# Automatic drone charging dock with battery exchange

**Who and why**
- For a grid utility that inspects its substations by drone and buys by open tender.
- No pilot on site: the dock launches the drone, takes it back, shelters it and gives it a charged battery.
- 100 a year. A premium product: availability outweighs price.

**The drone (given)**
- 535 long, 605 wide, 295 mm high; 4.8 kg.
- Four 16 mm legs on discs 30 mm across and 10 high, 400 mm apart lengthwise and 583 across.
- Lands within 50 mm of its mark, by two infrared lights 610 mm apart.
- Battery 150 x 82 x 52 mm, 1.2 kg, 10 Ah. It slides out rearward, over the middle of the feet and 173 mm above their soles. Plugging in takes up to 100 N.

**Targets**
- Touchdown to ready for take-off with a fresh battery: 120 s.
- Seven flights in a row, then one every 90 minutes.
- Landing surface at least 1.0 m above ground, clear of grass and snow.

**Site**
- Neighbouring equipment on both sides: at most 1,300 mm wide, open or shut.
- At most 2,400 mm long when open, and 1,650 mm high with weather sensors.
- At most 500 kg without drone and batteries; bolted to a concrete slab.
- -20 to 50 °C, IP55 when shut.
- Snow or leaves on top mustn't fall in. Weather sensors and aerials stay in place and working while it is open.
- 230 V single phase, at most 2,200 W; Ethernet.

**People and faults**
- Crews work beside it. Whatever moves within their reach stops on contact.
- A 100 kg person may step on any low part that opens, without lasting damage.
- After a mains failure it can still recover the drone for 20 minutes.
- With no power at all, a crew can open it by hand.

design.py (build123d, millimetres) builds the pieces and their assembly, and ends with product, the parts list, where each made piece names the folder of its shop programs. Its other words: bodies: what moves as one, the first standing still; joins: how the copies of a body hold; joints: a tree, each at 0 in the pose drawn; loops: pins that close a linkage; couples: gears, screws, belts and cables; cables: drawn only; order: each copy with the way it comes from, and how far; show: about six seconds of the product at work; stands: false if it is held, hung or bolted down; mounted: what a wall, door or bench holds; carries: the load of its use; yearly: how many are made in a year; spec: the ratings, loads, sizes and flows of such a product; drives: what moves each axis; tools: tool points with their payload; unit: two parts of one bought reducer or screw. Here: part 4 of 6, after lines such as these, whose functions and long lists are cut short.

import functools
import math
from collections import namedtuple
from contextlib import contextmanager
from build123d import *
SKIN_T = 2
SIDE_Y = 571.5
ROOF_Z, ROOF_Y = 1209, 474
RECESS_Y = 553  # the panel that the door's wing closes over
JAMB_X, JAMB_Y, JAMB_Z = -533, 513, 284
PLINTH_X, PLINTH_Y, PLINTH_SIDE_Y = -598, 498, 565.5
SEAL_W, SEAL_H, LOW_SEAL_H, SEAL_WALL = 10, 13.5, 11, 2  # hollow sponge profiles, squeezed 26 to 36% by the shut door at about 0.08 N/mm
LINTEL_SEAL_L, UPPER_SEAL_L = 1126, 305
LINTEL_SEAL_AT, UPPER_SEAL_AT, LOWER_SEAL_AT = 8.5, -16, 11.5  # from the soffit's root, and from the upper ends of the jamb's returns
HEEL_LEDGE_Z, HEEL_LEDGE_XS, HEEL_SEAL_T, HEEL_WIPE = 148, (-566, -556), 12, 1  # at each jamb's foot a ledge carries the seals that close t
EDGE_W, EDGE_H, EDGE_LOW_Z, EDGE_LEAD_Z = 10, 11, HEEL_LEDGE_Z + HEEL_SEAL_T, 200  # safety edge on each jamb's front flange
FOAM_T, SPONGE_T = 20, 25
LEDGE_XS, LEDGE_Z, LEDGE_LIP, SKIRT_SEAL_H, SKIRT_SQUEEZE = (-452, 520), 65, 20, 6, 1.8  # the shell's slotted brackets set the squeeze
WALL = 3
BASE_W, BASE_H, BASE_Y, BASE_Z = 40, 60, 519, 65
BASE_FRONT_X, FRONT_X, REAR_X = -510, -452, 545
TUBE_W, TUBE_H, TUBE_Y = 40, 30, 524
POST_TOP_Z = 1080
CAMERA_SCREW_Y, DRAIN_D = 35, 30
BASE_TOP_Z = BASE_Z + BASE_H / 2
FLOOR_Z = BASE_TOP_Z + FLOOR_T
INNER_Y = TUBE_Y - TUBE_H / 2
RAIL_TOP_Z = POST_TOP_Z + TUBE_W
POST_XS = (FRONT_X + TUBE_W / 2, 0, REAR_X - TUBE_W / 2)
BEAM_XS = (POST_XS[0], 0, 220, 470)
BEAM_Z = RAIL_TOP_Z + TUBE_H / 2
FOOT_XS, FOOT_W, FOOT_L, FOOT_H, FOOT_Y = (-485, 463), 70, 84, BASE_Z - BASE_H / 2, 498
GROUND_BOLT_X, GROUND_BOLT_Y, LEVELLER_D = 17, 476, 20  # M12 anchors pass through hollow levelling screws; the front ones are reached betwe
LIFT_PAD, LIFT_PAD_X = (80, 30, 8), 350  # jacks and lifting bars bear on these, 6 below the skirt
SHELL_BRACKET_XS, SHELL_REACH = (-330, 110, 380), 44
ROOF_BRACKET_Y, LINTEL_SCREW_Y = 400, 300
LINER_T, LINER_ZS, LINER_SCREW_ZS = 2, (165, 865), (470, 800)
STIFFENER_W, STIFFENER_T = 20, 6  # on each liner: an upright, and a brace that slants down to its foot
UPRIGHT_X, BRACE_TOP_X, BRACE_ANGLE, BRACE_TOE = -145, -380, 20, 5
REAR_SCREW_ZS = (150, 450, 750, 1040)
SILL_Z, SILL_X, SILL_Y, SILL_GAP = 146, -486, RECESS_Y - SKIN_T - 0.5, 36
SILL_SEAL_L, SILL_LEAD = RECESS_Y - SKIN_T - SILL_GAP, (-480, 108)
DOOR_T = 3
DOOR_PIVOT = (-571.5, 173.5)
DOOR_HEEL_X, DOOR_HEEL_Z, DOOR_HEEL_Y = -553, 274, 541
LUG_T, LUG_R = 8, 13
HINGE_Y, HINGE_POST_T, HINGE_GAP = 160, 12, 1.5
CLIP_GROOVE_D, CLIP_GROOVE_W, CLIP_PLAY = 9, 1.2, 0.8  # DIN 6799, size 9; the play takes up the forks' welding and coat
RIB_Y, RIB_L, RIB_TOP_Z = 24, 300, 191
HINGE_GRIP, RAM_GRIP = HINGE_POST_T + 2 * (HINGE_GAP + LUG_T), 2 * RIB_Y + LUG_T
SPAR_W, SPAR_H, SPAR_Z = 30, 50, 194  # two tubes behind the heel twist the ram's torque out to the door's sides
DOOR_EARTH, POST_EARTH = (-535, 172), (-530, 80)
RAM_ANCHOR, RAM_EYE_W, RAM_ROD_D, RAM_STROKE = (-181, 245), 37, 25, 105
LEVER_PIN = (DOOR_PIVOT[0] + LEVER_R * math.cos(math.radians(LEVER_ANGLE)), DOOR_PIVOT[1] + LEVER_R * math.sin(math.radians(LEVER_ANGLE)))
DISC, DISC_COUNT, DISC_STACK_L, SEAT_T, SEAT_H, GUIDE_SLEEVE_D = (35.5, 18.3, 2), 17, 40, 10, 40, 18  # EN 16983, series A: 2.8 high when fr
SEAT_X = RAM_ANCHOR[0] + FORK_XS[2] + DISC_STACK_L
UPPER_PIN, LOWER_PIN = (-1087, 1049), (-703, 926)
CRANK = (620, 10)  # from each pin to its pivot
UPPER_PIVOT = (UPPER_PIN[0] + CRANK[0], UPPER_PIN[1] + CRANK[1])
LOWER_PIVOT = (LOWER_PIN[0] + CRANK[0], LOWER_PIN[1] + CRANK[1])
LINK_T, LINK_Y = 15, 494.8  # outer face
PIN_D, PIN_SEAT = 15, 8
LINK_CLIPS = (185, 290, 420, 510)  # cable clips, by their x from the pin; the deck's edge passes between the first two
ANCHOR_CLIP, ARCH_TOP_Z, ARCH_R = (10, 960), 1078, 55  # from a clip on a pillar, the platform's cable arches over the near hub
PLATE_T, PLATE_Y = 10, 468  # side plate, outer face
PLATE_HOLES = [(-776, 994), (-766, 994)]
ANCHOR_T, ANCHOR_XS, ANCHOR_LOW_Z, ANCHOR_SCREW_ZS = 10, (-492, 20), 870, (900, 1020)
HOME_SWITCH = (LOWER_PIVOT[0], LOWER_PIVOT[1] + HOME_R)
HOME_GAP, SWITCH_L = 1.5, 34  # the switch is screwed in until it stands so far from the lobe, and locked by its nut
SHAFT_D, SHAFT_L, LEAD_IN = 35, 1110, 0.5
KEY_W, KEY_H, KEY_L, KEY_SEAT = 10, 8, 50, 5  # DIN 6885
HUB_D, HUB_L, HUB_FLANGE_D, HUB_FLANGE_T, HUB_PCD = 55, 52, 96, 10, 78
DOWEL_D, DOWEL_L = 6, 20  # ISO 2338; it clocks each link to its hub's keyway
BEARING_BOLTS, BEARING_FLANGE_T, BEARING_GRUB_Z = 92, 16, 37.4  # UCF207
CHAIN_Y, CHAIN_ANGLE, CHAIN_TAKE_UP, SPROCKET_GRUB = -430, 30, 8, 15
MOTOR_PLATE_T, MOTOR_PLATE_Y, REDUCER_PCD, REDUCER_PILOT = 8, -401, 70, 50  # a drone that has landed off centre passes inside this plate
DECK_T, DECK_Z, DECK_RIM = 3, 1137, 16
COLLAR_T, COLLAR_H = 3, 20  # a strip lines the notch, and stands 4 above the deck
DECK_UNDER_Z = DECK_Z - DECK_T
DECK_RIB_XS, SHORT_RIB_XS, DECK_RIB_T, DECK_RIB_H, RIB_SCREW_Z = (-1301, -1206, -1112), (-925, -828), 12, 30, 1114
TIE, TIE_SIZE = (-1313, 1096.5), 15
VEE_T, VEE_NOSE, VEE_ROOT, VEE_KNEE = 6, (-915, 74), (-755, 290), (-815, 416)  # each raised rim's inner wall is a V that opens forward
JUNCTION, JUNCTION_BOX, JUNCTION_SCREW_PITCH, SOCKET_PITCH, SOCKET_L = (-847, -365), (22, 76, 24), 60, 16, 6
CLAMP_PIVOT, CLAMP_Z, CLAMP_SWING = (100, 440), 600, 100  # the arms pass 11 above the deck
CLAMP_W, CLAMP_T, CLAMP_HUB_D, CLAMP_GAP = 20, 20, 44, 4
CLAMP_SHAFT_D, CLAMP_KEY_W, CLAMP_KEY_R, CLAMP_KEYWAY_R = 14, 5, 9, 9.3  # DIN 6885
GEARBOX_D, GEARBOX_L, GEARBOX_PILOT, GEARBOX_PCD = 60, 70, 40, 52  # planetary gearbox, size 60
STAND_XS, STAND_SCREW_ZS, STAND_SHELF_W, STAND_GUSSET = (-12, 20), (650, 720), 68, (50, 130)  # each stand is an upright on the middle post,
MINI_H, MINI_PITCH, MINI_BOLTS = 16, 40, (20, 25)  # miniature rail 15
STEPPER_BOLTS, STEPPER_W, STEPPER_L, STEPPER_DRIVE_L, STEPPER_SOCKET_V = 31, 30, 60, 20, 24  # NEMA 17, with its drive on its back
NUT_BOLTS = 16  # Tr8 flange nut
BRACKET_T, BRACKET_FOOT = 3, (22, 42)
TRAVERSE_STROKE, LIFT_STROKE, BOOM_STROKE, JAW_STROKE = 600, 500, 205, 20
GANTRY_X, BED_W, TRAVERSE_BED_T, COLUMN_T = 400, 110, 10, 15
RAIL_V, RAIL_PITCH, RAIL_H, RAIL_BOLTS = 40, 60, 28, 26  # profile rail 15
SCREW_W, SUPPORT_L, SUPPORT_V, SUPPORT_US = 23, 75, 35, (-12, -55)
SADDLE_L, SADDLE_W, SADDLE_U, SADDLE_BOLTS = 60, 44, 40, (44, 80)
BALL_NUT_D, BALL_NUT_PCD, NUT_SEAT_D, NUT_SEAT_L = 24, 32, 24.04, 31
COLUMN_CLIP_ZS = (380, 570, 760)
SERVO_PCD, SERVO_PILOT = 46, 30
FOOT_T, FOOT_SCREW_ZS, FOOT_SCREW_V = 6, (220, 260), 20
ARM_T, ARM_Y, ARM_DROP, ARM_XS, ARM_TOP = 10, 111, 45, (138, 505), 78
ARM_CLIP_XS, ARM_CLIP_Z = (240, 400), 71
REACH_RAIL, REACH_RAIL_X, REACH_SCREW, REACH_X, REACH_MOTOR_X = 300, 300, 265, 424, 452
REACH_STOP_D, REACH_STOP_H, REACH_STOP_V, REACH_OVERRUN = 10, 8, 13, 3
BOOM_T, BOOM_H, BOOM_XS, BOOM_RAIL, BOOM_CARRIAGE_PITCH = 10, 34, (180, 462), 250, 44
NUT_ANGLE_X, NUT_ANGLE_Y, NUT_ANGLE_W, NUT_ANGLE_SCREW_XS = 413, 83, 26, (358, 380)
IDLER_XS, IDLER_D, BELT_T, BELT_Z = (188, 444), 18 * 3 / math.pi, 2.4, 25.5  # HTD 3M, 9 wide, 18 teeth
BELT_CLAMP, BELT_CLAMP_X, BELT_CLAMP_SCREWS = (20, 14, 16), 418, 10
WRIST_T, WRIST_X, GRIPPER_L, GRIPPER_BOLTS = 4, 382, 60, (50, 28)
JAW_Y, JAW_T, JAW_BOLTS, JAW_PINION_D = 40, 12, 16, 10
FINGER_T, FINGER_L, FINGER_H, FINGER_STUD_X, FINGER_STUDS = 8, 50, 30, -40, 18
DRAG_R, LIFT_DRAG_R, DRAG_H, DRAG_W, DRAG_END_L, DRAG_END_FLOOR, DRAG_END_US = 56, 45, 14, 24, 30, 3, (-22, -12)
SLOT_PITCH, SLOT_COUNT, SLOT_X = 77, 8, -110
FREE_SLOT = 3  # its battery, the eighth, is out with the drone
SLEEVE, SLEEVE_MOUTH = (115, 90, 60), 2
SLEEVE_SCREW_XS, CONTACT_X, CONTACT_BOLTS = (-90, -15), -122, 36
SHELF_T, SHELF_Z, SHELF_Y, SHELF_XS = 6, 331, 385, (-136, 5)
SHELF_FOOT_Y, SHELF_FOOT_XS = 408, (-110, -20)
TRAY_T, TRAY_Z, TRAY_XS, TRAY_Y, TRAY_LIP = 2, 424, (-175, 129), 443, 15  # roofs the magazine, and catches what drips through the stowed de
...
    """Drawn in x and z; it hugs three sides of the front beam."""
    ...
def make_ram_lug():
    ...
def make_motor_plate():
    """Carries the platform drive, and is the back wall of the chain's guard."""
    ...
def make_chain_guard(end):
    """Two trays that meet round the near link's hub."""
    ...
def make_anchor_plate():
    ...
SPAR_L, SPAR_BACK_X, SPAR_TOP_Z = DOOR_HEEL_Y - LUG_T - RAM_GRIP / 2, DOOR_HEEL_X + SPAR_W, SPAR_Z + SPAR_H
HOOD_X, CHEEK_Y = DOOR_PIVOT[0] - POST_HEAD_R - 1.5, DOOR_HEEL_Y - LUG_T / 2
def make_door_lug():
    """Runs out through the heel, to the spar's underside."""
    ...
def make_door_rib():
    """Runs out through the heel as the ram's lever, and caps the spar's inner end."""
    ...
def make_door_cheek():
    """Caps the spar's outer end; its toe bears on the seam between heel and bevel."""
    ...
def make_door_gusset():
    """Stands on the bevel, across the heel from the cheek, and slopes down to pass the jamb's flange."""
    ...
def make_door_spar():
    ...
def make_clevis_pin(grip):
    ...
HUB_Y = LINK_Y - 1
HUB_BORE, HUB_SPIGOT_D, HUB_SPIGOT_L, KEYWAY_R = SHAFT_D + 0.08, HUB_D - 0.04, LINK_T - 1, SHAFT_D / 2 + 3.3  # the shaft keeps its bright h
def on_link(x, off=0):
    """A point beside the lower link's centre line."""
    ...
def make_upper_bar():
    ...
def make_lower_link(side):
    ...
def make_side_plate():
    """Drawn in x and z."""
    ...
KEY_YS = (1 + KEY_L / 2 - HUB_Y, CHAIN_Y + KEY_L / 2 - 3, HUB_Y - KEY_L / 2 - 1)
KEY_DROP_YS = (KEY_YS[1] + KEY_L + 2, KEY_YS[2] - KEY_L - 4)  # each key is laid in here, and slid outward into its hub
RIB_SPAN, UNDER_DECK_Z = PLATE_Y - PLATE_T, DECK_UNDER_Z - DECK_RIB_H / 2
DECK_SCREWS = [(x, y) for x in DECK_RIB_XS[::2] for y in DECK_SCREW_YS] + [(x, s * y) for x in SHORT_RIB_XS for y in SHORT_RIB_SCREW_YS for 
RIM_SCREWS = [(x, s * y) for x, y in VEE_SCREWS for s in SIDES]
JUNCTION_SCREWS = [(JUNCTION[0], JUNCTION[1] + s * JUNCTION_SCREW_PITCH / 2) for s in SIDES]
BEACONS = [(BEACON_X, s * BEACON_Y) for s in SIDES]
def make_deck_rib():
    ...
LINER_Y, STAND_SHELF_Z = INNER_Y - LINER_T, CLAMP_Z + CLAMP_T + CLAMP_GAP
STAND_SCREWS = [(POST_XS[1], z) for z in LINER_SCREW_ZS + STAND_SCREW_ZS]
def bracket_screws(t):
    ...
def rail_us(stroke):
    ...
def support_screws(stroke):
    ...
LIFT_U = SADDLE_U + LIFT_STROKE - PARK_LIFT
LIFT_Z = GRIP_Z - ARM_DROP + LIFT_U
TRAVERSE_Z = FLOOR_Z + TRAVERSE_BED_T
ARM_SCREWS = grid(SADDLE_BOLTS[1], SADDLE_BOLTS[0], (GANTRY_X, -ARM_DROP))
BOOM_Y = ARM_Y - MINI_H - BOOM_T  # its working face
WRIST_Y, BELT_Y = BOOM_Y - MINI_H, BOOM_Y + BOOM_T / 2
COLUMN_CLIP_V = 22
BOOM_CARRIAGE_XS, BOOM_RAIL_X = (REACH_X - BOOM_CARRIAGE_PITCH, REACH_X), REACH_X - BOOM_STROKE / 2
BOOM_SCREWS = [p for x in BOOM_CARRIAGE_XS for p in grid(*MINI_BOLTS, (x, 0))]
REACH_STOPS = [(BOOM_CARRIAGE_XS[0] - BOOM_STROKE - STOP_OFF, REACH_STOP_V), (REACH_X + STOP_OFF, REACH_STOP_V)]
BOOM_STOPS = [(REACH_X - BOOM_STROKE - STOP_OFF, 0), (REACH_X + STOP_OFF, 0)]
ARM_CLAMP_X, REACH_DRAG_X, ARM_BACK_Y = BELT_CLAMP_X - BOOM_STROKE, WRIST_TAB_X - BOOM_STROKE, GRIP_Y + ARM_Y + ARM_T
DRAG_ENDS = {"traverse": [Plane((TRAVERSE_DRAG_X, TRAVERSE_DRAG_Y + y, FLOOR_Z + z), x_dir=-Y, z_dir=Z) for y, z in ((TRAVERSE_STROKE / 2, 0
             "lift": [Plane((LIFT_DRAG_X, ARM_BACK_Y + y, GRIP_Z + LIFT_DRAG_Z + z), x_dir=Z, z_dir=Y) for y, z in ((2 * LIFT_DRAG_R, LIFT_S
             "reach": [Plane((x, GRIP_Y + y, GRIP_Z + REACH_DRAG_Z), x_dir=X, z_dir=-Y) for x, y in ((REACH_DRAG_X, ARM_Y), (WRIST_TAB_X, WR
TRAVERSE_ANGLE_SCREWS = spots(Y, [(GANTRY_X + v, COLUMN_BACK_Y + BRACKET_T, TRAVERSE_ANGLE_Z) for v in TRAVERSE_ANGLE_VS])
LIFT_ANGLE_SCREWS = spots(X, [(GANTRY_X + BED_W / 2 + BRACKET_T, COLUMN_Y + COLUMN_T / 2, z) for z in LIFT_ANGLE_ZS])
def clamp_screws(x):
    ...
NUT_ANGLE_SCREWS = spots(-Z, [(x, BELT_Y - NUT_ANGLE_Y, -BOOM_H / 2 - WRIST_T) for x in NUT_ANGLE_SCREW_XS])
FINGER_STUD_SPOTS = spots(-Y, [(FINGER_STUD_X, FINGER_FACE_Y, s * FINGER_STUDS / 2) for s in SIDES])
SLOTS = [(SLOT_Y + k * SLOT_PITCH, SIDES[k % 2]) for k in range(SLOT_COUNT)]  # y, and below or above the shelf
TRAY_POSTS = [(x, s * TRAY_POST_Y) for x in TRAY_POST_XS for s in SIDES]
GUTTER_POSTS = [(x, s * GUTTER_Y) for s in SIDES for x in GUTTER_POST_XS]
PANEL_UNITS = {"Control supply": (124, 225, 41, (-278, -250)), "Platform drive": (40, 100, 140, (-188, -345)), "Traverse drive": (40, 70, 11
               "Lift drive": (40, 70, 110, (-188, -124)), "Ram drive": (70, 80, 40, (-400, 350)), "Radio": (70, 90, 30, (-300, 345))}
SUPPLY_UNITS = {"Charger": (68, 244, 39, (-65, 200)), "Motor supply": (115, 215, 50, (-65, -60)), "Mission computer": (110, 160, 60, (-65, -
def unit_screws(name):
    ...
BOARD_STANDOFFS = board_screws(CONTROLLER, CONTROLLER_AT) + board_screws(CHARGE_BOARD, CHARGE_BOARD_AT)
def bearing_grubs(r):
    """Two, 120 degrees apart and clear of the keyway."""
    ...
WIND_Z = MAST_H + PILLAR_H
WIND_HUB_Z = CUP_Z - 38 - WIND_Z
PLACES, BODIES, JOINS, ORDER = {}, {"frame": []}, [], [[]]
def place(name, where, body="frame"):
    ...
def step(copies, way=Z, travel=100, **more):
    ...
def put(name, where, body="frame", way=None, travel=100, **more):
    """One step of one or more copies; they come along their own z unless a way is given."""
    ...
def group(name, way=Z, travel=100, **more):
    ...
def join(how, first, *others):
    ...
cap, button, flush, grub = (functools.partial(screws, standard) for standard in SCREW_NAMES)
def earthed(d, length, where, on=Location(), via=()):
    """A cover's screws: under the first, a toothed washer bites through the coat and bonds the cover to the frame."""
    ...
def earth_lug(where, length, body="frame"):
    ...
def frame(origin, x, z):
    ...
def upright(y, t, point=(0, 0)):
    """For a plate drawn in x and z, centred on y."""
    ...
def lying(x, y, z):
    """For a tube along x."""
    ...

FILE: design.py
def crossing(x, z):
    """For a tube along y."""
    return frame((x, 0, z), X, -Y)


def axes(on):
    plane = Plane(on)
    return plane.x_dir, plane.y_dir, plane.z_dir


ROOF_FACES = ((BEAM_XS[0] + TUBE_W / 2, X), (BEAM_XS[3] - TUBE_W / 2, -X))


def build_frame():
    """MIG-welded in a jig, then powder-coated as one."""
    front = put("Base beam", crossing(BASE_BEAM_XS[0], BASE_Z), way=Z)
    spine = put("Spine", lying(SPINE_X, 0, BASE_Z), way=Z)
    middle = put("Base beam", crossing(BASE_BEAM_XS[1], BASE_Z), way=Z)
    rails = put("Base rail", [lying(BASE_RAIL_X, s * BASE_Y, BASE_Z) for s in SIDES], way=Z)
    rear = put("Base beam", crossing(BASE_BEAM_XS[2], BASE_Z), way=Z)
    join("weld", spine, front, middle)
    join("weld", front, *put("Hinge post", [upright(s * HINGE_Y, HINGE_POST_T) for s in SIDES], way=-Z, travel=200))
    top_rails, seats = [], {}
    for s, rail, side in zip(SIDES, rails, ("Near", "Far")):
        join("weld", rail, front, middle, rear, *put("Foot", [Pos(x, s * FOOT_Y, FOOT_H / 2) * Rot(180 * (s < 0), 180 * (x > 0), 0) for x in FOOT_XS], way=Y * s))
        join("weld", rail, *put("Lifting pad", [Pos(k * LIFT_PAD_X, s * BASE_Y, FOOT_H - LIFT_PAD[2] / 2) for k in SIDES], way=Y * s))
        join("weld", rail, put(side + " skirt ledge", Location(), way=Y * s))
    floor = put("Floor", Pos(0, 0, BASE_TOP_Z), travel=200)
    lugs = put("Ram lug", [upright(s * RIB_Y, LUG_T) for s in SIDES], way=Z)
    join("weld", floor, *rails, front, rear, spine, *lugs)
    join("weld", spine, *lugs)
    join("weld", put("Spring seat", frame((SEAT_X, 0, RAM_ANCHOR[1]), Y, X), way=Z), *lugs)
    join("weld", front, sill := put("Sill", Location()))
    for s, rail in zip(SIDES, rails):
        posts = put("Post", [Pos(x, s * TUBE_Y, POST_Z) * Rot(0, 0, 90 + 90 * s) for x in POST_XS[:2]]) + [put("Rear post", Pos(POST_XS[2], s * TUBE_Y, POST_Z))]
        top_rails.append(put("Top rail", lying(TOP_RAIL_X, s * TUBE_Y, POST_TOP_Z + TUBE_W / 2), way=Z))
        join("weld", rail, *posts)
        join("weld", sill, posts[0])
        join("weld", top_rails[-1], *posts)
        seats[rail] = top([(x, s * BASE_Y) for x in (PLINTH_BRACKET_X, *SHELL_BRACKET_XS)], BASE_TOP_Z)
        seats[top_rails[-1]] = top([(x, s * TUBE_Y) for x in SHELL_BRACKET_XS], RAIL_TOP_Z)
        seats.update({post: spots(Y * -s, [(x, s * INNER_Y, z) for z in LINER_SCREW_ZS]) for post, x in zip(posts, POST_XS)})
        seats[posts[1]] += spots(Y * -s, [(POST_XS[1], s * INNER_Y, z) for z in STAND_SCREW_ZS])
        seats[posts[2]] += spots(X, [(REAR_X, s * TUBE_Y, z) for z in REAR_SCREW_ZS])
    beams = put("Top beam", [crossing(x, BEAM_Z) for x in BEAM_XS], way=Z)
    for beam in beams:
        join("weld", beam, *top_rails)
    join("weld", put("Motor plate", upright(MOTOR_PLATE_Y - MOTOR_PLATE_T / 2, MOTOR_PLATE_T), way=-Z), *beams[1:3])
    seats[beams[0]] = spots(-X, [(FRONT_X, s * LINTEL_SCREW_Y, BEAM_Z) for s in SIDES])
    for beam, x, y in zip(beams[1:], BEAM_XS[1:], (CAMERA_SCREW_Y, CLIMATE_SCREW_Y, CLIMATE_SCREW_Y)):
        seats[beam] = spots(-Z, [(x, s * y, RAIL_TOP_Z) for s in SIDES])
    for beam, (x, way) in zip((beams[0], beams[3]), ROOF_FACES):
        seats[beam] += spots(way, [(x, s * ROOF_BRACKET_Y, BEAM_Z) for s in SIDES])
    for host, places in seats.items():  # set after coating, and their knurl bites through to the steel; the collar that the tool upsets isn't drawn
        for way in sorted({tuple(round(v) for v in axes(p)[2]) for p in places}):
            join("crimp", host, *put("Rivet nut", [p for p in places if axes(p)[2].dot(Vector(way)) > 0.9], travel=20))
    put("Levelling screw", top([(x + math.copysign(GROUND_BOLT_X, x), s * GROUND_BOLT_Y) for x in FOOT_XS for s in SIDES], 0), travel=120)
    join("press", floor, *put("Drain plug", top(DRAINS, FLOOR_Z), travel=30))  # their lip springs out under the floor


def pinned(name, point, y, grip, body):
    """A clevis pin from +y with its clip."""
    put(name, frame(at_y(point, y + grip / 2), X, -Y), body, Y, grip + 10)
    put("E-clip", frame(at_y(point, y - grip / 2 - CLIP_PLAY - 0.05), -Z, -Y), body, Z, 25)


RAM_WAY = (at_y(LEVER_PIN, 0) - at_y(RAM_ANCHOR, 0)).normalized()
RAM_AT = frame(at_y(RAM_ANCHOR, 0), RAM_WAY, Y.cross(-RAM_WAY))
FROM_FRONT = (-Z * 400, -X * 1700)  # in under the platform, then up


def build_door():
    for k, s in enumerate(SIDES):
        join("press", f"Hinge post-{k + 1}", put("Hinge bush", frame(at_y(DOOR_PIVOT, s * HINGE_Y + HINGE_POST_T / 2), X, Y), travel=20))
    with group("plinth", -X, 200):  # TIG-welded and ground
        plinth = put("Plinth", Location())
        for s, name in zip(SIDES, ("Near plinth corner", "Far plinth corner")):
            corner = put(name, Location(), way=Y * s)
            join("weld", corner, plinth, put("Shell bracket", frame((PLINTH_BRACKET_X, s * (PLINTH_SIDE_Y - SKIN_T), BASE_TOP_Z), Y * -s, Z)))
    earthed(6, 20, top([(PLINTH_BRACKET_X, s * BASE_Y) for s in SIDES], BASE_TOP_Z + SKIN_T))
    join("clamp", put("Plinth edge", Location(), travel=30), plinth)
    join("press", "Sill-1", put("Grommet", spots(X, [(FRONT_X + SKIN_T, *SILL_LEAD)]), travel=10))
    with group("door", -X, 300):  # TIG-welded; the lugs are reamed in line
        skin = put("Door skin", Location(), "door")
        for s, name in zip(SIDES, ("Near wing", "Far wing")):
            rib = put("Door rib", upright(s * RIB_Y, LUG_T), "door", X, RIB_L + 20)
            lugs = put("Door lug", [upright(s * HINGE_Y + k * (HINGE_GRIP - LUG_T) / 2, LUG_T) for k in SIDES], "door", X, 120)
            wing = put(name, Location(), "door", Y * s)
            spar = put("Door spar", Pos(0, s * (RAM_GRIP + SPAR_L) / 2) * crossing(DOOR_HEEL_X + SPAR_W / 2, SPAR_Z + SPAR_H / 2), "door", X, 120)
            cheek = put("Door cheek", upright(s * CHEEK_Y, LUG_T), "door", X, 120)
            join("weld", skin, rib, *lugs, wing, spar, cheek)
            join("weld", spar, rib, *lugs, cheek)
            join("weld", put("Door gusset", upright(s * CHEEK_Y, DOOR_T), "door", Z), skin, wing)
            join("weld", put("Hinge hood", Pos(0, s * HINGE_Y), "door"), skin, *lugs)
    for s in SIDES:
        pinned("Hinge pin", DOOR_PIVOT, s * HINGE_Y, HINGE_GRIP, "door")
    earth_lug(frame(at_y(POST_EARTH, HINGE_Y - HINGE_POST_T / 2), X, -Y), 8)
    earth_lug(frame(at_y(DOOR_EARTH, RAM_GRIP / 2), X, Y), 8, "door")
    join("glue", "Sill-1", put("Ram seal", frame((FRONT_X - SPONGE_T, 0, SILL_Z), Y, X), way=Z, travel=200))
    for s in SIDES:
        join("glue", "Sill-1", put("Sill seal", frame((SILL_X + 1 + SEAL_W * (s > 0), s * SILL_GAP, SILL_Z), X * -s, Y * s), way=Z, travel=30))
    for s, post in zip(SIDES, ("Post-1", "Post-3")):
        join("glue", post, put("Wall plug", frame((FRONT_X - HEEL_SEAL_T * (s > 0), 0, 0), Y * s, X * s), way=Y * s))


SWITCHGEAR = {"Terminal block": (50, 50), "Breaker": (36, 76), "Surge arrester": (36, 72), "Fuse block": (63, 76), "Contactor": (45, 90), "Motor fuses": (63, 76), "Safety relay": (45, 110)}
DIN_AT = {name: DIN_ZS[0] + 18 + sum(w + 4 for w, _ in list(SWITCHGEAR.values())[:k]) + size[0] / 2 for k, (name, size) in enumerate(SWITCHGEAR.items())}
NEAR_WALL_Y = -LINER_Y


def build_electrics():
    put("Plate spacer", top(PANEL_SCREWS + SUPPLY_SCREWS, FLOOR_Z), travel=30)
    on = Pos(0, 0, PANEL_Z)
    with group("electrics", path=[Z * 200, X * 1100]):
        put("Electrical plate", on)
        for name, (*_, at) in PANEL_UNITS.items():
            put(name, on * Pos(*at))
            button(4, 6, top(unit_screws(name), 2), on=on)
        earth_lug(on * Pos(*EARTH_STUD), 6)
        put("Board standoff", top(BOARD_STANDOFFS, PANEL_Z), travel=20)
        put("Controller board", on * Pos(*CONTROLLER_AT, BOARD_LIFT))
        put("Charge board", on * Pos(*CHARGE_BOARD_AT, BOARD_LIFT))
        cap(3, 6, top(BOARD_STANDOFFS, BOARD_LIFT + BOARD_T), on=on)
    button(5, 20, top(PANEL_SCREWS, PANEL_Z))
    earth_lug(Pos(*FLOOR_EARTH, FLOOR_Z), 8)
    with group("supplies", path=[Z * 10, X * 800]):
        put("Supply plate", on)
        for name, (*_, at) in SUPPLY_UNITS.items():
            put(name, on * Pos(*at))
            button(4, 6, top(unit_screws(name), 2), on=on)
    button(5, 20, top(SUPPLY_SCREWS, PANEL_Z), via=(Z * 150,))


def build_ram():
    on_stack = lambda x, way=X: frame((SEAT_X + x, 0, RAM_ANCHOR[1]), Y, way)
    put("Guide sleeve", on_stack(-DISC_STACK_L), travel=DISC_STACK_L + SEAT_T + 10)
    for k in range(DISC_COUNT):  # back to back and face to face in turn, greased
        put("Disc spring", on_stack(-(k + k % 2) * DISC_STACK_L / DISC_COUNT, X if k % 2 else -X), path=[-X * (DISC_STACK_L + 5), Z * 60])
    put("Ram fork", Pos(at_y(RAM_ANCHOR, 0)), travel=60)
    put("Washer M10", on_stack(SEAT_T), travel=30)
    cap(10, 70, [on_stack(SEAT_T + 4)])  # draws the fork up to the sleeve, which sets the springs' preload
    with group("ram", path=[Z * 200, -X * 900]):
        _, push = step([place("Door ram", RAM_AT, "ram"), place("Door ram rod", RAM_AT, "ram rod")])
        for s in SIDES:
            join("press", push, put("Hinge bush", frame(at_y(LEVER_PIN, s * RAM_EYE_W / 2), X, Y * s), "ram rod", travel=20))
    pinned("Ram pin", RAM_ANCHOR, 0, RAM_GRIP, "frame")
    pinned("Ram pin", LEVER_PIN, 0, RAM_GRIP, "door")

def build_magazine():
    put("Bay cover", Location(), path=[Z * 220, X * 1100])
    earthed(5, 8, top([(x, s * COVER_SCREW_Y) for x in COVER_SCREW_XS for s in SIDES], FLOOR_Z + COVER_T))
    with group("magazine", X, 800):
        put("Shelf", Location())
        for s in SIDES:
            row_of = [frame((0, y, SHELF_Z + s * SHELF_T / 2), X, Z * s) for y, side in SLOTS if side == s]
            put("Sleeve", row_of)
            flush(3, 6, [on * p for on in row_of for p in top([(x, 0) for x in SLEEVE_SCREW_XS], WALL)], via=(Z * s * SLEEVE[2],))
            put("Battery contact" if s > 0 else "Hanging battery contact", [on * Pos(CONTACT_X, 0) for on in row_of], way=-X)
            cap(3, 8, [on * p for on in row_of for p in top([(CONTACT_X, k * CONTACT_BOLTS / 2) for k in SIDES], 4)])
    earthed(6, 12, top([(x, s * SHELF_FOOT_Y) for x in SHELF_FOOT_XS for s in SIDES], FLOOR_Z + SHELF_T))
    filled = {f"Sleeve-{k + 1}": slot for k, slot in enumerate(sorted(SLOTS, key=lambda slot: slot[1])) if slot != SLOTS[FREE_SLOT]}
    batteries = put("Flight battery", [Pos(SLOT_X, y, SHELF_Z + s * (SHELF_T + SLEEVE[2]) / 2 - SLEEVE[2] / 2 + WALL) for y, s in filled.values()], way=X, travel=700)
    for battery, sleeve in zip(batteries, filled):
        join("rests", battery, sleeve)
    put("Tray post", top(TRAY_POSTS, SHELF_Z + SHELF_T / 2), travel=20)
    with group("drip tray", path=[Z * 40, X * 1100]):
        tray, spigot = put("Drip tray", Location()), put("Drain spigot", spots(-Z, [(*TRAY_DRAIN, TRAY_Z)]))
        join("weld", tray, spigot)
    earthed(5, 10, top(TRAY_POSTS, TRAY_Z + TRAY_T), via=(Z * 30, X * 1100))
    join("press", spigot, put("Drain hose", spots(-Z, [(*TRAY_DRAIN, TRAY_Z - 5)]), travel=HOSE_L))
    put("Backup battery", Pos(BACKUP_X, 0, FLOOR_Z), way=X, travel=550)
    put("Battery strap", Pos(BACKUP_X, 0, FLOOR_Z), travel=90)
    button(6, 10, top([(BACKUP_X, s * STRAP_SCREW_Y) for s in SIDES], FLOOR_Z + SKIN_T))


def ball_screw_axis(name, bed_name, on, stroke, at, fixed):
    """Two rails, the saddle at u = at, the screw with its supports, and the servo."""
    u, v, w = axes(on)
    title, spindle, axis = name.capitalize(), name + " screw", lambda at_u: on * frame((at_u, 0, SCREW_W), Z, X)
    put(bed_name, on, fixed)
    put(title + " rail", [on * Pos(45 + stroke / 2, s * RAIL_V) for s in SIDES], fixed)
    cap(4, 16, top([(x, s * RAIL_V) for x in rail_us(stroke) for s in SIDES], 9.7), fixed, on)
    put(title + " carriage", [on * Pos(at, s * RAIL_V) for s in SIDES], name, u, stroke + 160 - at)
    put("Saddle", on * Pos(at, 0), name)
    cap(4, 12, top([p for s in SIDES for p in grid(RAIL_BOLTS, RAIL_BOLTS, (at, s * RAIL_V))], SADDLE_W - 8), name, on)
    put("Fixed support", on, fixed)
    cap(5, 16, top(support_screws(stroke)[:4], 7), fixed, on)
    step([place(title + " ball screw", axis(0), spindle), place(title + " ball nut", axis(at + SADDLE_L / 2), name)], u, stroke + 200)
    cap(4, 20, top(ring(BALL_NUT_PCD, 4), 10), name, axis(at + SADDLE_L / 2))
    put("End support", on * Pos(stroke + 100, 0), fixed, u, 40)
    cap(5, 16, top(support_screws(stroke)[4:], 7), fixed, on)
    put("Screw lock nut", axis(-30.03), spindle, -u, 60)
    coupling = put("Coupling", axis(-65), spindle, -u, 60)
    servo = axis(-SUPPORT_L) * Rot(0, 0, -90 if name == "lift" else 0)
    _, shaft = step([place(title + " servo", servo, fixed), place(title + " servo shaft", servo, spindle)], -u, 60)
    cap(4, 12, spots(-Z, [(*p, -5) for p in ring(SERVO_PCD, 2)]), fixed, servo)
    cap(3, 10, spots(X, [(3.5, 8, z) for z in (5, 25)]), spindle, axis(-65))
    join("clamp", coupling, shaft, title + " ball screw-1")


def chain_end(axis, number, body):
    on = DRAG_ENDS[axis][number].location
    put("Chain end", on, body, travel=20)
    flush(3, 8, top([(u, 0) for u in DRAG_END_US], DRAG_END_FLOOR), body, on)


TRAVERSE = frame((GANTRY_X, TRAVERSE_Y, TRAVERSE_Z), Y, Z)
LIFT = frame((GANTRY_X, COLUMN_Y, LIFT_Z), -Z, -Y)
HAND = Pos(0, GRIP_Y, GRIP_Z)
ARM, BOOM = (HAND * frame((0, y, 0), X, -Y) for y in (ARM_Y, BOOM_Y))
ARM_CLIPS = [ARM * Pos(x, ARM_CLIP_Z) for x in ARM_CLIP_XS]
COLUMN_CLIPS = [LIFT * Pos(LIFT_Z - z, COLUMN_CLIP_V, -COLUMN_T) * Rot(0, 180, 0) for z in COLUMN_CLIP_ZS]
NEAR_LINK_CLIPS = [frame(at_y(LOWER_PIN, LINK_T - LINK_Y), X, -Y) * on_link(x, -CLIP_ARM) * Rot(0, 180, 0) for x in LINK_CLIPS]
FRAME_CLIP, DECK_CLIP = frame(at_y(ANCHOR_CLIP, ANCHOR_T + PILLAR_H - INNER_Y), -Z, Y), frame(at_y(PLATE_HOLES[1], -RIB_SPAN), -X, Y)


def clips(places, body):
    put("Cable clip", places, body, travel=20)
    button(4, 8, [p * Pos(0, 0, 2) for p in places], body)


def build_exchanger():
    with group("traverse", X, 400):
        ball_screw_axis("traverse", "Traverse bed", TRAVERSE, TRAVERSE_STROKE, SADDLE_U, "frame")
        foot = TRAVERSE * Pos(SADDLE_U, 0, SADDLE_W)
        put("Column foot", foot, "traverse")
        button(6, 20, top(grid(*SADDLE_BOLTS), FOOT_T), "traverse", foot)
    button(6, 16, top(BED_SCREWS, 0), on=TRAVERSE)
    chain_end("traverse", 0, "frame")
    with group("lift", path=[-Y * 10, X * 600]):
        ball_screw_axis("lift", "Column", LIFT, LIFT_STROKE, LIFT_U, "traverse")
        clips(COLUMN_CLIPS, "traverse")
        put("Lift chain angle", Location(), "traverse", X, 60)
        button(4, 10, LIFT_ANGLE_SCREWS, "traverse")
        chain_end("lift", 0, "traverse")
        put("Arm", ARM, "lift")
        button(6, 20, top(ARM_SCREWS, 0), "lift", ARM)
        put("Reach rail", ARM * Pos(REACH_RAIL_X, 0), "lift")
        cap(3, 12, top([(x, 0) for x in row(REACH_RAIL, MINI_PITCH, REACH_RAIL_X)], 5.5), "lift", ARM)
        for x in BOOM_CARRIAGE_XS:
            put("Reach carriage", ARM * Pos(x, 0), "reach", X, 160)
        put("Reach stop", [ARM * p for p in top(REACH_STOPS, 0)], "lift", travel=20)
        cap(5, 16, top(REACH_STOPS, REACH_STOP_H), "lift", ARM)
        chain_end("lift", 1, "lift")
        chain_end("reach", 0, "lift")
        clips(ARM_CLIPS, "lift")
        put("Belt clamp", ARM * Pos(ARM_CLAMP_X, BELT_Z), "lift", travel=30)
        cap(3, 16, spots(-Z, [(*p, -ARM_T) for p in clamp_screws(ARM_CLAMP_X)]), "lift", ARM)
        angle = HAND * Pos(0, NUT_ANGLE_Y)
        with group("boom", -Y):
            put("Boom", BOOM, "reach")
            put("Idler", [HAND * p for p in top([(x, BELT_Y) for x in IDLER_XS], BOOM_H / 2)], "reach", travel=20)
            put("Nut angle", angle, "reach", -Z)
            button(4, 10, NUT_ANGLE_SCREWS, "reach", angle)
        cap(3, 14, top(BOOM_SCREWS, 0), "reach", BOOM)
        put("Boom rail", BOOM * Pos(BOOM_RAIL_X, 0), "reach")
        cap(3, 12, top([(x, 0) for x in row(BOOM_RAIL, MINI_PITCH, BOOM_RAIL_X)], 5.5), "reach", BOOM)
        put("Boom carriage", BOOM * Pos(REACH_X, 0), "wrist", X, 120)
        put("Reach stop", [BOOM * p for p in top(BOOM_STOPS, 0)], "reach", travel=20)
        cap(5, 16, top(BOOM_STOPS, REACH_STOP_H), "reach", BOOM)
        with group("wrist", -Y):
            put("Wrist", HAND, "wrist")
            put("Belt clamp", BOOM * Pos(BELT_CLAMP_X, BELT_Z, MINI_H) * Rot(180, 0, 0), "wrist", travel=30)
            cap(3, 10, top(clamp_screws(BELT_CLAMP_X), MINI_H + WRIST_T), "wrist", BOOM)
            chain_end("reach", 1, "wrist")
        cap(3, 8, top(grid(*MINI_BOLTS, (REACH_X, 0)), MINI_H + WRIST_T), "wrist", BOOM)
        jaws = [HAND * Pos(WRIST_X - GRIPPER_L, s * JAW_Y) * Rot(90 - 90 * s, 0, 0) for s in SIDES]
        gripper = HAND * Pos(WRIST_X, 0)
        step([place("Gripper", gripper, "wrist"), place("Jaw pinion", gripper, "jaw pinion"), place("Jaw", jaws[0], "jaw"), place("Jaw", jaws[1], "other jaw")], -Y, 150)
        cap(4, 10, spots(X, [(WRIST_X + WRIST_T, y, z) for y, z in grid(*GRIPPER_BOLTS)]), "wrist", HAND)
        for jaw, body in zip(jaws, ("jaw", "other jaw")):
            with group(body + " finger", -X, 60):
                put("Finger", jaw * Pos(-JAW_T, 0), body)
                put("Finger stud", [jaw * Pos(-JAW_T, 0) * p for p in FINGER_STUD_SPOTS], body, travel=15)
            cap(4, 16, spots(-X, [(-JAW_T - FINGER_T, 0, s * JAW_BOLTS / 2) for s in SIDES]), body, jaw)
        nut = HAND * frame((NUT_ANGLE_X + 3.5, ARM_Y - STEPPER_W, -ARM_DROP), Z, -X)
        put("Reach nut", nut, "reach", X, 150)
        cap(3, 8, spots(-Z, [(*p, 0) for p in ring(NUT_BOLTS, 2, 0)]), "reach", nut)
        face = ARM * Pos(REACH_MOTOR_X - BRACKET_T, -ARM_DROP)
        put("Stepper bracket", face, "lift")
        cap(3, 16, bracket_screws(ARM_T), "lift", face)
        motor = face * frame((BRACKET_T, 0, STEPPER_W), Z, -X)
        step([place("Reach stepper", motor, "lift"), place("Reach lead screw", motor, "reach screw")], X, 330)
        cap(3, 6, top(grid(STEPPER_BOLTS, STEPPER_BOLTS), BRACKET_T), "lift", motor)
    button(6, 20, spots(Y, [(GANTRY_X + s * FOOT_SCREW_V, COLUMN_BACK_Y, z) for z in FOOT_SCREW_ZS for s in SIDES]), "traverse")
    put("Traverse chain angle", Location(), "traverse", Y, 40)
    button(4, 8, TRAVERSE_ANGLE_SCREWS, "traverse")
    chain_end("traverse", 1, "traverse")


def build_linkage():
    inner = LINK_Y - LINK_T
    put("Chain wheel", upright(CHAIN_Y, 0, LOWER_PIVOT), "cranks", path=[-Y * 28, -X * 700])  # hangs by its hub in the motor plate until the shaft comes
    for s, name in zip(SIDES, ("near anchor plate", "far anchor plate")):
        with group(name, -X, 600):
            plate = put("Anchor plate", upright(s * (INNER_Y - ANCHOR_T / 2), ANCHOR_T))
            if s < 0:
                put("Pillar", FRAME_CLIP * Pos(0, 0, -PILLAR_H), travel=20)
                clips([FRAME_CLIP], "frame")
        cap(8, 12, spots(Y * s, [(x, s * (INNER_Y + WALL), z) for x in POST_XS[:2] for z in ANCHOR_SCREW_ZS]), via=(Y * s * TUBE_H,))
        join("press", plate, put("Link bush", frame(at_y(UPPER_PIVOT, s * (INNER_Y - ANCHOR_T)), X, Y * -s), travel=20))
    put("Home switch", frame(at_y(HOME_SWITCH, -LINK_Y - HOME_GAP), X, -Y), travel=30)
    put("Lock nut M8", frame(at_y(HOME_SWITCH, -INNER_Y), X, -Y), travel=30)
    shaft_at = lambda y, z: frame(at_y(LOWER_PIVOT, y), Z, z)
    for s in SIDES:
        bearing = shaft_at(s * INNER_Y, Y * s)
        step([place("Bearing housing", bearing), place("Bearing insert", bearing, "cranks")], Y * s, 80)
        put("Washer M10", [bearing * p for p in top(grid(BEARING_BOLTS, BEARING_BOLTS), BEARING_FLANGE_T)], travel=30)
        cap(10, 30, top(grid(BEARING_BOLTS, BEARING_BOLTS), BEARING_FLANGE_T + 4), on=bearing)  # their play in the housing levels the deck
    # The far bearing guides the shaft, which goes in by stages and takes up the far link, the wheel and the near link one at a time
    for s, name in zip(SIDES, ("Near lower link", "Far lower link")):
        with group(name.lower(), -X, 700):
            link, hub = put(name, frame(at_y(LOWER_PIN, s * inner), X, Y * s), "cranks"), shaft_at(s * HUB_Y, Y * -s)
            join("press", link, put("Dowel", hub * Pos(-HUB_PCD / 2, 0, HUB_SPIGOT_L - DOWEL_L / 2), "cranks", travel=20))
            put("Link hub", hub, "cranks")
            cap(8, 25, top(ring(HUB_PCD, 4), HUB_SPIGOT_L + HUB_FLANGE_T), "cranks", hub)
            if s < 0:
                clips(NEAR_LINK_CLIPS, "cranks")
    put("Cross shaft", shaft_at(0, Y), "cranks", travel=SHAFT_L + 20)
    for y in KEY_YS:
        put("Key", frame(at_y(LOWER_PIVOT, y) + Z * (SHAFT_D / 2 - KEY_SEAT), Y, Z), "cranks", path=[Y * (KEY_DROP_YS[y > 0] - y), Z * 100])
    key_top = LOWER_PIVOT[1] + SHAFT_D / 2 - KEY_SEAT + KEY_H
    grub(6, 8, top([(LOWER_PIVOT[0], s * (HUB_Y - HUB_L + 14)) for s in SIDES], key_top + 8), "cranks")
    grub(6, 12, top([(LOWER_PIVOT[0], CHAIN_Y + SPROCKET_GRUB)], key_top + 12), "cranks")
    for s in SIDES:  # tightened with the links midway between the anchor plates, 4 clear of each
        for spot_ in bearing_grubs(SHAFT_D / 2 + 8):
            grub(8, 8, [spot_], "cranks", shaft_at(s * INNER_Y, Y * s))
    crank = at_y(CRANK, 0).normalized()
    put("Upper bar", [frame(at_y(UPPER_PIN, s * inner), crank, Y * s) for s in SIDES], "bars", -X, 200)
    put("Tie rod", frame(at_y(UPPER_PIVOT, 0), Z, Y), "bars", travel=2 * INNER_Y + 60)
    grub(6, 12, spots(crank, [at_y(UPPER_PIVOT, s * (LINK_Y - LINK_T / 2)) + crank * (PIN_D / 2 + 11.98) for s in SIDES]), "bars")
    drive = upright(MOTOR_PLATE_Y, 0, MOTOR_AXIS)
    step([place("Platform servo", drive), place("Platform servo shaft", drive, "pinion")], path=[Y * 60, X * 600])
    put("Washer M6", [drive * p for p in top(REDUCER_BOLTS, MOTOR_PLATE_T)], path=[-Y * 45, *FROM_FRONT])
    put("Hexagon bolt", [drive * p for p in top(REDUCER_BOLTS, MOTOR_PLATE_T + 1.6)], path=[-Y * 54, *FROM_FRONT])  # a spanner reaches them behind the chain
    put("Chain pinion", upright(CHAIN_Y, 0, MOTOR_AXIS), "pinion", travel=50)
    grub(6, 8, top([(MOTOR_AXIS[0], CHAIN_Y + SPROCKET_GRUB)], MOTOR_AXIS[1] + 20.5), "pinion")
    put("Chain", upright(CHAIN_Y, 0), in_place="wound")  # laid round both wheels and closed with its connecting link
    for end, path in (("front", [-X * 150, -Z * 150, -X * 1700]), ("rear", [X * 800])):
        with group(end + " chain guard", path=path):
            nuts = spots(-Y, [at_y(p, MOTOR_PLATE_Y - MOTOR_PLATE_T - COVER_T) for p in GUARD_SCREWS[end]])
            join("press", put(end.capitalize() + " chain guard", Location()), *put("Clinch nut", nuts, travel=10))
        button(5, 16, spots(Y, [at_y(p, MOTOR_PLATE_Y) for p in GUARD_SCREWS[end]]))


def build_platform():
    with group("platform", -X, 900):
        put("Side plate", upright(PLATE_T / 2 - PLATE_Y, PLATE_T), "deck")
        put("Deck clip", DECK_CLIP, "deck", travel=20)
        cap(3, 8, top([(0, 0)], 2), "deck", DECK_CLIP)
        rib_at = lambda x, z, s=1: frame((x, 0, z), Y * s, X * s)
        put("Deck rib", [rib_at(x, RIB_SCREW_Z) for x in DECK_RIB_XS], "deck", Z)
        put("Short rib", [rib_at(x, RIB_SCREW_Z, -1) for x in SHORT_RIB_XS], "deck", Z)
        put("Deck tie", rib_at(*TIE), "deck", -Z)
        for k, s in enumerate(SIDES):
            if s > 0:
                put("Side plate", upright(PLATE_Y - PLATE_T / 2, PLATE_T), "deck", Y)
                put("Short rib", [rib_at(x, RIB_SCREW_Z) for x in SHORT_RIB_XS], "deck", Z)
            button(4, 20, spots(Y * s, [(x, s * PLATE_Y, RIB_SCREW_Z) for x in DECK_RIB_XS + SHORT_RIB_XS] + [at_y(TIE, s * PLATE_Y)]), "deck")
            join("press", f"Side plate-{k + 1}", *put("Link bush", spots(Y * -s, [at_y(p, s * RIB_SPAN) for p in (UPPER_PIN, LOWER_PIN)]), "deck", travel=20))
        with group("deck"):
            deck = put("Deck", Location(), "deck")
            join("weld", deck, put("Notch collar", Pos(0, 0, DECK_Z - DECK_RIM + COLLAR_H / 2), "deck"))  # TIG, in stitches from below
            put("Deck rim", [Pos(0, 0, DECK_Z + VEE_T / 2) * Rot(90 - 90 * s, 0, 0) for s in SIDES], "deck", Z)
            cap(3, 8, spots(-Z, [(*p, DECK_UNDER_Z) for p in RIM_SCREWS]), "deck")
            put("Beacon", top(BEACONS, DECK_Z), "deck", travel=30)
            put("Lock nut M12", spots(-Z, [(*p, DECK_UNDER_Z) for p in BEACONS]), "deck", travel=30)
            put("Junction box", Pos(*JUNCTION, DECK_UNDER_Z), "deck", -Z)
            flush(3, 10, top(JUNCTION_SCREWS, DECK_Z), "deck")
        flush(3, 10, top(DECK_SCREWS, DECK_Z), "deck")
    for point, body in ((UPPER_PIN, "bars"), (LOWER_PIN, "cranks")):
        for s in SIDES:
            put("Thrust spacer", frame(at_y(point, s * (PLATE_Y + 0.1)), X, Y * s), body, -Z, 150)
            put("Link pin", frame(at_y(point, s * (RIB_SPAN - 1.2)), X, Y * s), body, Y * -s, 50)
            flush(8, 20, spots(Y * s, [at_y(point, s * LINK_Y)]), body)


def seal_on(start, end, s, at):
    """On a jamb's return, from start toward end."""
    way = (at_y((end.X, end.Z), 0) - at_y((start.X, start.Z), 0)).normalized()
    return frame(at_y((start.X, start.Z), s * (RECESS_Y + 2) + SEAL_W * (s > 0)) + way * at, -Y, way)


ROOF_REACH = ROOF_Z - SKIN_T - BEAM_Z
BACK = frame((REAR_X, 0, 0), Y, X)


def build_clamp(name, s):
    """The stand's screws also hold the liner to the middle post."""
    x, y = CLAMP_PIVOT[0], s * CLAMP_PIVOT[1]
    drive, arm = frame((x, y, STAND_SHELF_Z + STIFFENER_T), X, -Z), frame((x, y, CLAMP_Z + CLAMP_T * (s < 0)), X, Z * s)
    with group(name + " drive", path=[Y * (-16 * s), X * 700]):
        put(name.capitalize() + " stand", Location())
        step([place("Clamp stepper", drive), place("Clamp stepper shaft", drive, name)], Z, 60)
        button(5, 16, top(ring(GEARBOX_PCD, 4), STIFFENER_T), on=drive)
        put("Clamp arm", arm, name, -Z, 30)
        grub(5, 12, spots(X, [(CLAMP_KEY_R + 12, 0, CLAMP_T / 2)]), name, arm)
    button(6, 25, spots(Y * -s, [at_y(p, s * (LINER_Y - STIFFENER_T)) for p in STAND_SCREWS]))

def build_skin():
    """A bead of sealant closes the seams between roof, shells, lintel and rear panel; it isn't drawn"""
    climate = put("Climate unit", Pos(0, 0, RAIL_TOP_Z), way=X, travel=400)
    join("glue", climate, put("Climate gasket", BACK * Pos(0, RAIL_TOP_Z - CLIMATE_H / 2, CLIMATE_XS[1] - REAR_X)))
    button(6, 20, spots(-Z, [(x, s * CLIMATE_SCREW_Y, RAIL_TOP_Z - 3) for x in BEAM_XS[2:] for s in SIDES]))
    earth_lug(Pos(0, 0, RAIL_TOP_Z) * frame(CLIMATE_EARTH, -X, -Y), 8)
    put("Camera", frame((BEAM_XS[1], 0, RAIL_TOP_Z), X, -Z), path=FROM_FRONT)
    button(6, 20, spots(-Z, [(BEAM_XS[1], s * CAMERA_SCREW_Y, RAIL_TOP_Z - 3) for s in SIDES]), via=FROM_FRONT)
    for s, side in zip(SIDES, ("Near", "Far")):
        start, end = (p if s > 0 else across(p) for p in LEDGE_ENDS)
        join("glue", side + " skirt ledge-1", put("Skirt seal", frame(start + Z * (s * SEAL_W / 2), Z * -s, end - start), way=Y * s))
        with group(side.lower() + " shell", Y * s, 150):  # TIG-welded and ground
            shoulder, flank = put(side + " shoulder", Location()), put(side + " flank", Location(), way=Y * s)
            jamb = put(side + " jamb", Location(), way=Y * -s)
            join("weld", shoulder, flank, jamb, *put("Shell bracket", [frame((x, s * (SIDE_Y - SKIN_T), RAIL_TOP_Z), Y * -s, Z) for x in SHELL_BRACKET_XS], way=Y * -s))
            join("weld", flank, jamb, *put("Shell bracket", [frame((x, s * (on_flank(x - 20, BASE_TOP_Z + 24).Y - SKIN_T), BASE_TOP_Z), Y * -s, Z) for x in SHELL_BRACKET_XS], way=Y * -s))
            on_ledge = lambda z: Pos(0, 0, HEEL_LEDGE_Z + z) * Rot(90 - 90 * s, 0, 0)
            join("weld", jamb, ledge := put("Heel ledge", on_ledge(-SKIN_T / 2), way=-X))
            join("glue", ledge, put("Heel seal", on_ledge(HEEL_SEAL_T / 2), way=-X))
            join("glue", jamb, put("Upper wing seal", seal_on(NOTCH_TOP, RIM_F, s, UPPER_SEAL_AT), way=-X))
            join("glue", put("Lower wing seal", Pos(0, s * (RECESS_Y + 2) - SEAL_W * (s < 0)), way=-X, travel=150), jamb, ledge)
            join("glue", jamb, put("Safety edge", Pos(JAMB_X, s * (RECESS_Y - EDGE_W / 2), EDGE_LOW_Z), way=-X))
            if s > 0:
                put("Stop button", FRONT_STOP)
                put("Lock nut M22", FRONT_STOP * Pos(0, 0, -SKIN_T) * Rot(180, 0, 0), travel=30)
        earthed(6, 20, top([(x, s * TUBE_Y) for x in SHELL_BRACKET_XS], RAIL_TOP_Z + SKIN_T))
        button(6, 20, top([(x, s * BASE_Y) for x in SHELL_BRACKET_XS], BASE_TOP_Z + SKIN_T), via=(Z * 450, Y * -s * 80, -X * 2000))
        with group(side.lower() + " liner", path=[Y * (-24 * s), X * 1100]):
            liner = put("Liner", upright(s * (INNER_Y - LINER_T / 2), LINER_T))
            y = s * (LINER_Y - STIFFENER_T / 2)
            stiffener = put("Wall upright", Pos(UPRIGHT_X, y, sum(LINER_ZS) / 2), way=Y * -s)
            join("weld", liner, stiffener, brace := put("Wall brace", upright(y, STIFFENER_T), way=Y * -s))  # MIG, in stitches
            join("weld", stiffener, brace)
            if s < 0:
                join("press", liner, *put("Clinch nut", spots(-Y, [(DIN_X, -INNER_Y, z) for z in DIN_SCREW_ZS]), travel=10))
            for name, posts in (("Front wall foam", POST_XS[:2]), ("Rear wall foam", POST_XS[1:])):
                join("glue", liner, put(name, upright(s * (INNER_Y + FOAM_T / 2), FOAM_T, (sum(posts) / 2, sum(LINER_ZS) / 2)), way=Y * s))
            if s < 0:
                join("glue", liner, *put("Cable comb", [frame((RISER_X - RISER_PITCH * sum(RISER_LANES) / len(RISER_LANES), NEAR_WALL_Y, z), X, Y) for z in COMB_ZS], travel=30))
        earthed(6, 20, spots(Y * -s, [(x, s * LINER_Y, z) for x in POST_XS[::2] for z in LINER_SCREW_ZS]), via=(Y * (-10 * s), X * 1100))
        build_clamp(side.lower() + " clamp", s)
    put("Gutter post", top(GUTTER_POSTS, FLOOR_Z), path=[Z * 200, -X * 1900])
    for s, side, drain in zip(SIDES, ("near", "far"), GUTTER_DRAINS):
        with group(side + " gutter", path=[Z * 45, -X * 1900]):
            gutter, spigot = put("Gutter", Pos(0, s * GUTTER_Y)), put("Drain spigot", spots(-Z, [(*drain, GUTTER_Z)]))
            join("weld", gutter, spigot)
        earthed(5, 10, top([(x, s * GUTTER_Y) for x in GUTTER_POST_XS], GUTTER_Z + TRAY_T), via=(Z * 30, -X * 1900))
        join("press", spigot, put("Gutter hose", spots(-Z, [(*drain, GUTTER_Z - 5)]), travel=GUTTER_HOSE_L))
    on_wall = lambda z: frame((DIN_X, NEAR_WALL_Y, z), -X, Y)
    with group("switchgear", path=[Y * 10, X * 300]):
        rail = put("Mounting rail", on_wall(sum(DIN_ZS) / 2))
        for name, z in DIN_AT.items():
            join("snap", put(name, on_wall(z)), rail)
    button(5, 8, spots(Y, [(DIN_X, NEAR_WALL_Y + 1, z) for z in DIN_SCREW_ZS]), via=(Y * 20, X * 300))
    lintel = put("Lintel", Location(), travel=200)
    earthed(6, 20, spots(-X, [(FRONT_X - SKIN_T, s * LINTEL_SCREW_Y, BEAM_Z) for s in SIDES]))
    up = (at_y((SOFFIT_F.X, SOFFIT_F.Z), 0) - at_y((SOFFIT_R.X, SOFFIT_R.Z), 0)).normalized()
    join("glue", lintel, put("Lintel seal", frame(Vector(SOFFIT_R.X, LINTEL_SEAL_L / 2, SOFFIT_R.Z) + up * LINTEL_SEAL_AT, up, -Y), way=-X, travel=60))
    with group("rear panel", X):
        panel, inside = put("Rear panel", BACK), lambda points: [BACK * p for p in spots(-Z, [(*p, 0) for p in points])]
        join("weld", panel, *put("Weld nut M5", inside(HATCH_SCREWS), travel=20), put("Weld nut M8", inside([HATCH_SWITCH]), travel=20))
        join("weld", panel, put("Drip lip", Pos(REAR_X + SKIN_T, 0, DRIP_LIP_Z), way=X))
        join("press", panel, *put("Hatch stud", [BACK * p for p in top(HATCH_HANGERS, 0)], way=-X, travel=30))
        put("Hatch switch", inside([HATCH_SWITCH])[0] * Pos(0, 0, WELD_NUT_H), travel=30)
        put("Main switch", BACK * Pos(*MAIN_SWITCH), way=-X, travel=40)
        put("Lock nut M22", BACK * Pos(*MAIN_SWITCH, SKIN_T), travel=40)
        for name, nut, points in (("Gland", "Lock nut M20", [(y, GLAND_Z) for y in GLAND_YS]), ("Stop button", "Lock nut M22", [STOP_BUTTON]),
                                  ("Sounder", "Lock nut M22", [SOUNDER]), ("Release socket", "Lock nut M22", [RELEASE])):
            put(name, [BACK * p for p in top(points, SKIN_T)])
            put(nut, inside(points), travel=60)
    earthed(6, 20, top(REAR_SCREWS, SKIN_T), BACK)
    with group("roof", Z, 150):  # TIG-welded and ground
        roof = put("Roof", Location())
        join("weld", roof, put("Front visor", Location(), way=-X), put("Rear visor", Location(), way=X))
        join("weld", roof, *put("Roof bracket", [frame((x, s * ROOF_BRACKET_Y, ROOF_Z - SKIN_T), -Z, way) for x, way in ROOF_FACES for s in SIDES], way=-Z))
        join("weld", roof, *put("Weld nut M4", spots(-Z, [(*p, ROOF_Z - SKIN_T) for p in MAST_SCREWS]), travel=20))
        under_roof = ROOF_Z - SKIN_T
        join("weld", roof, put("Aerial bracket", Pos(*AERIAL, under_roof), way=-Z))
        put("Aerial", Pos(*AERIAL, under_roof - AERIAL_DROP))
        put("Lock nut M12", spots(-Z, [(*AERIAL, under_roof - AERIAL_DROP - SKIN_T)]), travel=30)
        join("glue", roof, put("Aerial window", Pos(*AERIAL, under_roof), path=[-Z * (SKIN_T + 0.5), Y * 120, -Z * 150]))
        put("Stub aerial", top(STUBS, ROOF_Z), travel=30)
        put("Lock nut M8", spots(-Z, [(*p, under_roof) for p in STUBS]), travel=30)
        join("glue", roof, put("Roof foam", Pos(0, 0, ROOF_Z - SKIN_T - FOAM_T), way=-Z))
        mast = Pos(MAST_X, 0, ROOF_Z)
        put("Gland", mast)
        put("Mast", mast)
        button(4, 10, top(ring(MAST_PCD, 4), MAST_FLANGE_T), on=mast)
        put("Pillar", [mast * p for p in top(ring(PILLAR_PCD, 4, 0), MAST_H)], travel=20)
        step([place("Wind sensor", mast * Pos(0, 0, WIND_Z)), place("Wind cups", mast * Pos(0, 0, WIND_Z + WIND_HUB_Z), "cups")])
        for point in ring(PILLAR_PCD, 4, 0):
            button(4, 12, top([point], WIND_Z + 5), on=mast)
        put("Rain sensor", Pos(RAIN_X, 0, ROOF_Z))
        put("Lock nut M20", spots(-Z, [(x, 0, ROOF_Z - SKIN_T) for x in (MAST_X, RAIN_X)]), travel=30)
    for x, way in ROOF_FACES:
        earthed(6, 20, spots(way, [Vector(x, s * ROOF_BRACKET_Y, BEAM_Z) + way * SKIN_T for s in SIDES]))
    join("glue", "Rear panel-1", put("Hatch gasket", BACK * Pos(0, 0, SKIN_T)))
    put("Gasket spacer", [BACK * p for p in top(HATCH_HOLES, SKIN_T)], travel=30)
    with group("hatch", X):
        hatch = put("Hatch", BACK * Pos(0, 0, SKIN_T + GASKET_GAP))
        put("Hatch handle", [BACK * Pos(s * HANDLE_Y, sum(HATCH_ZS) / 2, 2 * SKIN_T + GASKET_GAP) for s in SIDES])
        button(5, 10, spots(-Z, [(*p, SKIN_T + GASKET_GAP) for p in HANDLE_SCREWS]), on=BACK)
        join("glue", hatch, put("Hatch foam", BACK * Pos(0, sum(HATCH_ZS) / 2, SKIN_T + GASKET_GAP - FOAM_T), way=-X))
    put("Nut M5", [BACK * p for p in top(HATCH_HANGERS, 2 * SKIN_T + GASKET_GAP)], travel=30)
    earthed(5, 16, top(HATCH_SCREWS, 2 * SKIN_T + GASKET_GAP), BACK)


def copies(name, part):
    return [part.moved(where) for where in PLACES[name]]


for stage in (build_frame, build_door, build_electrics, build_ram, build_magazine, build_exchanger, build_linkage, build_platform, build_skin):
    stage()


if __name__ == "__main__":
    assembly = Compound(children=[
        *copies("Roof", make_roof()),  # Roof
        *copies("Front visor", make_visor("front")),  # Front visor
        *copies("Rear visor", make_visor("rear")),  # Rear visor
        *copies("Near shoulder", make_shoulder(-1)),  # Near shoulder
        *copies("Near flank", make_flank(-1)),  # Near flank
        *copies("Near jamb", make_jamb(-1)),  # Near jamb
        *copies("Near plinth corner", make_plinth_corner(-1)),  # Near plinth corner
        *copies("Far shoulder", make_shoulder(1)),  # Far shoulder
        *copies("Far flank", make_flank(1)),  # Far flank
        *copies("Far jamb", make_jamb(1)),  # Far jamb
        *copies("Far plinth corner", make_plinth_corner(1)),  # Far plinth corner
        *copies("Plinth", make_plinth()),  # Plinth
        *copies("Lintel", make_lintel()),  # Lintel
        *copies("Rear panel", make_rear_panel()),  # Rear panel
        *copies("Hatch", make_hatch()),  # Hatch
        *copies("Drip lip", make_drip_lip()),  # Drip lip
        *copies("Aerial window", make_aerial_window()),  # Aerial window
        *copies("Aerial bracket", make_aerial_bracket()),  # Aerial bracket
        *copies("Liner", make_liner()),  # Liner
        *copies("Wall upright", make_wall_upright()),  # Wall upright
        *copies("Wall brace", make_wall_brace()),  # Wall brace
        *copies("Shell bracket", make_skin_bracket(SHELL_REACH)),  # Shell bracket
        *copies("Roof bracket", make_skin_bracket(ROOF_REACH)),  # Roof bracket
        *copies("Hatch gasket", make_hatch_gasket()),  # Hatch gasket
        *copies("Hatch foam", make_hatch_foam()),  # Hatch foam
        *copies("Roof foam", make_roof_foam()),  # Roof foam
        *copies("Front wall foam", make_wall_foam(380)),  # Front wall foam
        *copies("Rear wall foam", make_wall_foam(475, True)),  # Rear wall foam
        *copies("Upper wing seal", make_seal(UPPER_SEAL_L)),  # Upper wing seal
        *copies("Lower wing seal", make_lower_wing_seal()),  # Lower wing seal
        *copies("Lintel seal", make_seal(LINTEL_SEAL_L)),  # Lintel seal
        *copies("Sill seal", make_seal(SILL_SEAL_L)),  # Sill seal
        *copies("Heel seal", make_heel_seal()),  # Heel seal
        *copies("Near skirt ledge", make_skirt_ledge(-1)),  # Near skirt ledge
        *copies("Far skirt ledge", make_skirt_ledge(1)),  # Far skirt ledge
        *copies("Skirt seal", make_seal(LEDGE_XS[1] - LEDGE_XS[0], SKIRT_SEAL_H, False)),  # Skirt seal
        *copies("Ram seal", make_ram_seal()),  # Ram seal
        *copies("Climate gasket", make_climate_gasket()),  # Climate gasket
        *copies("Mast", make_mast()),  # Mast
        *copies("Base rail", make_base_rail()),  # Base rail
        *copies("Base beam", make_base_beam()),  # Base beam
        *copies("Spine", make_spine()),  # Spine
        *copies("Post", make_post()),  # Post
        *copies("Rear post", make_rear_post()),  # Rear post
        *copies("Top rail", make_top_rail()),  # Top rail
        *copies("Top beam", make_top_beam()),  # Top beam
        *copies("Foot", make_foot()),  # Foot
        *copies("Lifting pad", make_lifting_pad()),  # Lifting pad
        *copies("Floor", make_floor()),  # Floor
        *copies("Sill", make_sill()),  # Sill
        *copies("Ram lug", make_ram_lug()),  # Ram lug
        *copies("Motor plate", make_motor_plate()),  # Motor plate
        *copies("Anchor plate", make_anchor_plate()),  # Anchor plate
        *copies("Hinge post", make_hinge_post()),  # Hinge post
        *copies("Front chain guard", make_chain_guard("front")),  # Front chain guard
        *copies("Rear chain guard", make_chain_guard("rear")),  # Rear chain guard
        *copies("Door skin", make_door_skin()),  # Door skin
        *copies("Door rib", make_door_rib()),  # Door rib
        *copies("Door lug", make_door_lug()),  # Door lug
        *copies("Door cheek", make_door_cheek()),  # Door cheek
        *copies("Door gusset", make_door_gusset()),  # Door gusset
        *copies("Near wing", make_wing(-1)),  # Near wing
        *copies("Far wing", make_wing(1)),  # Far wing
        *copies("Door spar", make_door_spar()),  # Door spar
        *copies("Hinge pin", make_clevis_pin(HINGE_GRIP)),  # Hinge pin
        *copies("Ram pin", make_clevis_pin(RAM_GRIP)),  # Ram pin
        *copies("Near lower link", make_lower_link(-1)),  # Near lower link
        *copies("Far lower link", make_lower_link(1)),  # Far lower link
        *copies("Upper bar", make_upper_bar()),  # Upper bar
        *copies("Side plate", make_side_plate()),  # Side plate
        *copies("Deck rib", make_deck_rib()),  # Deck rib
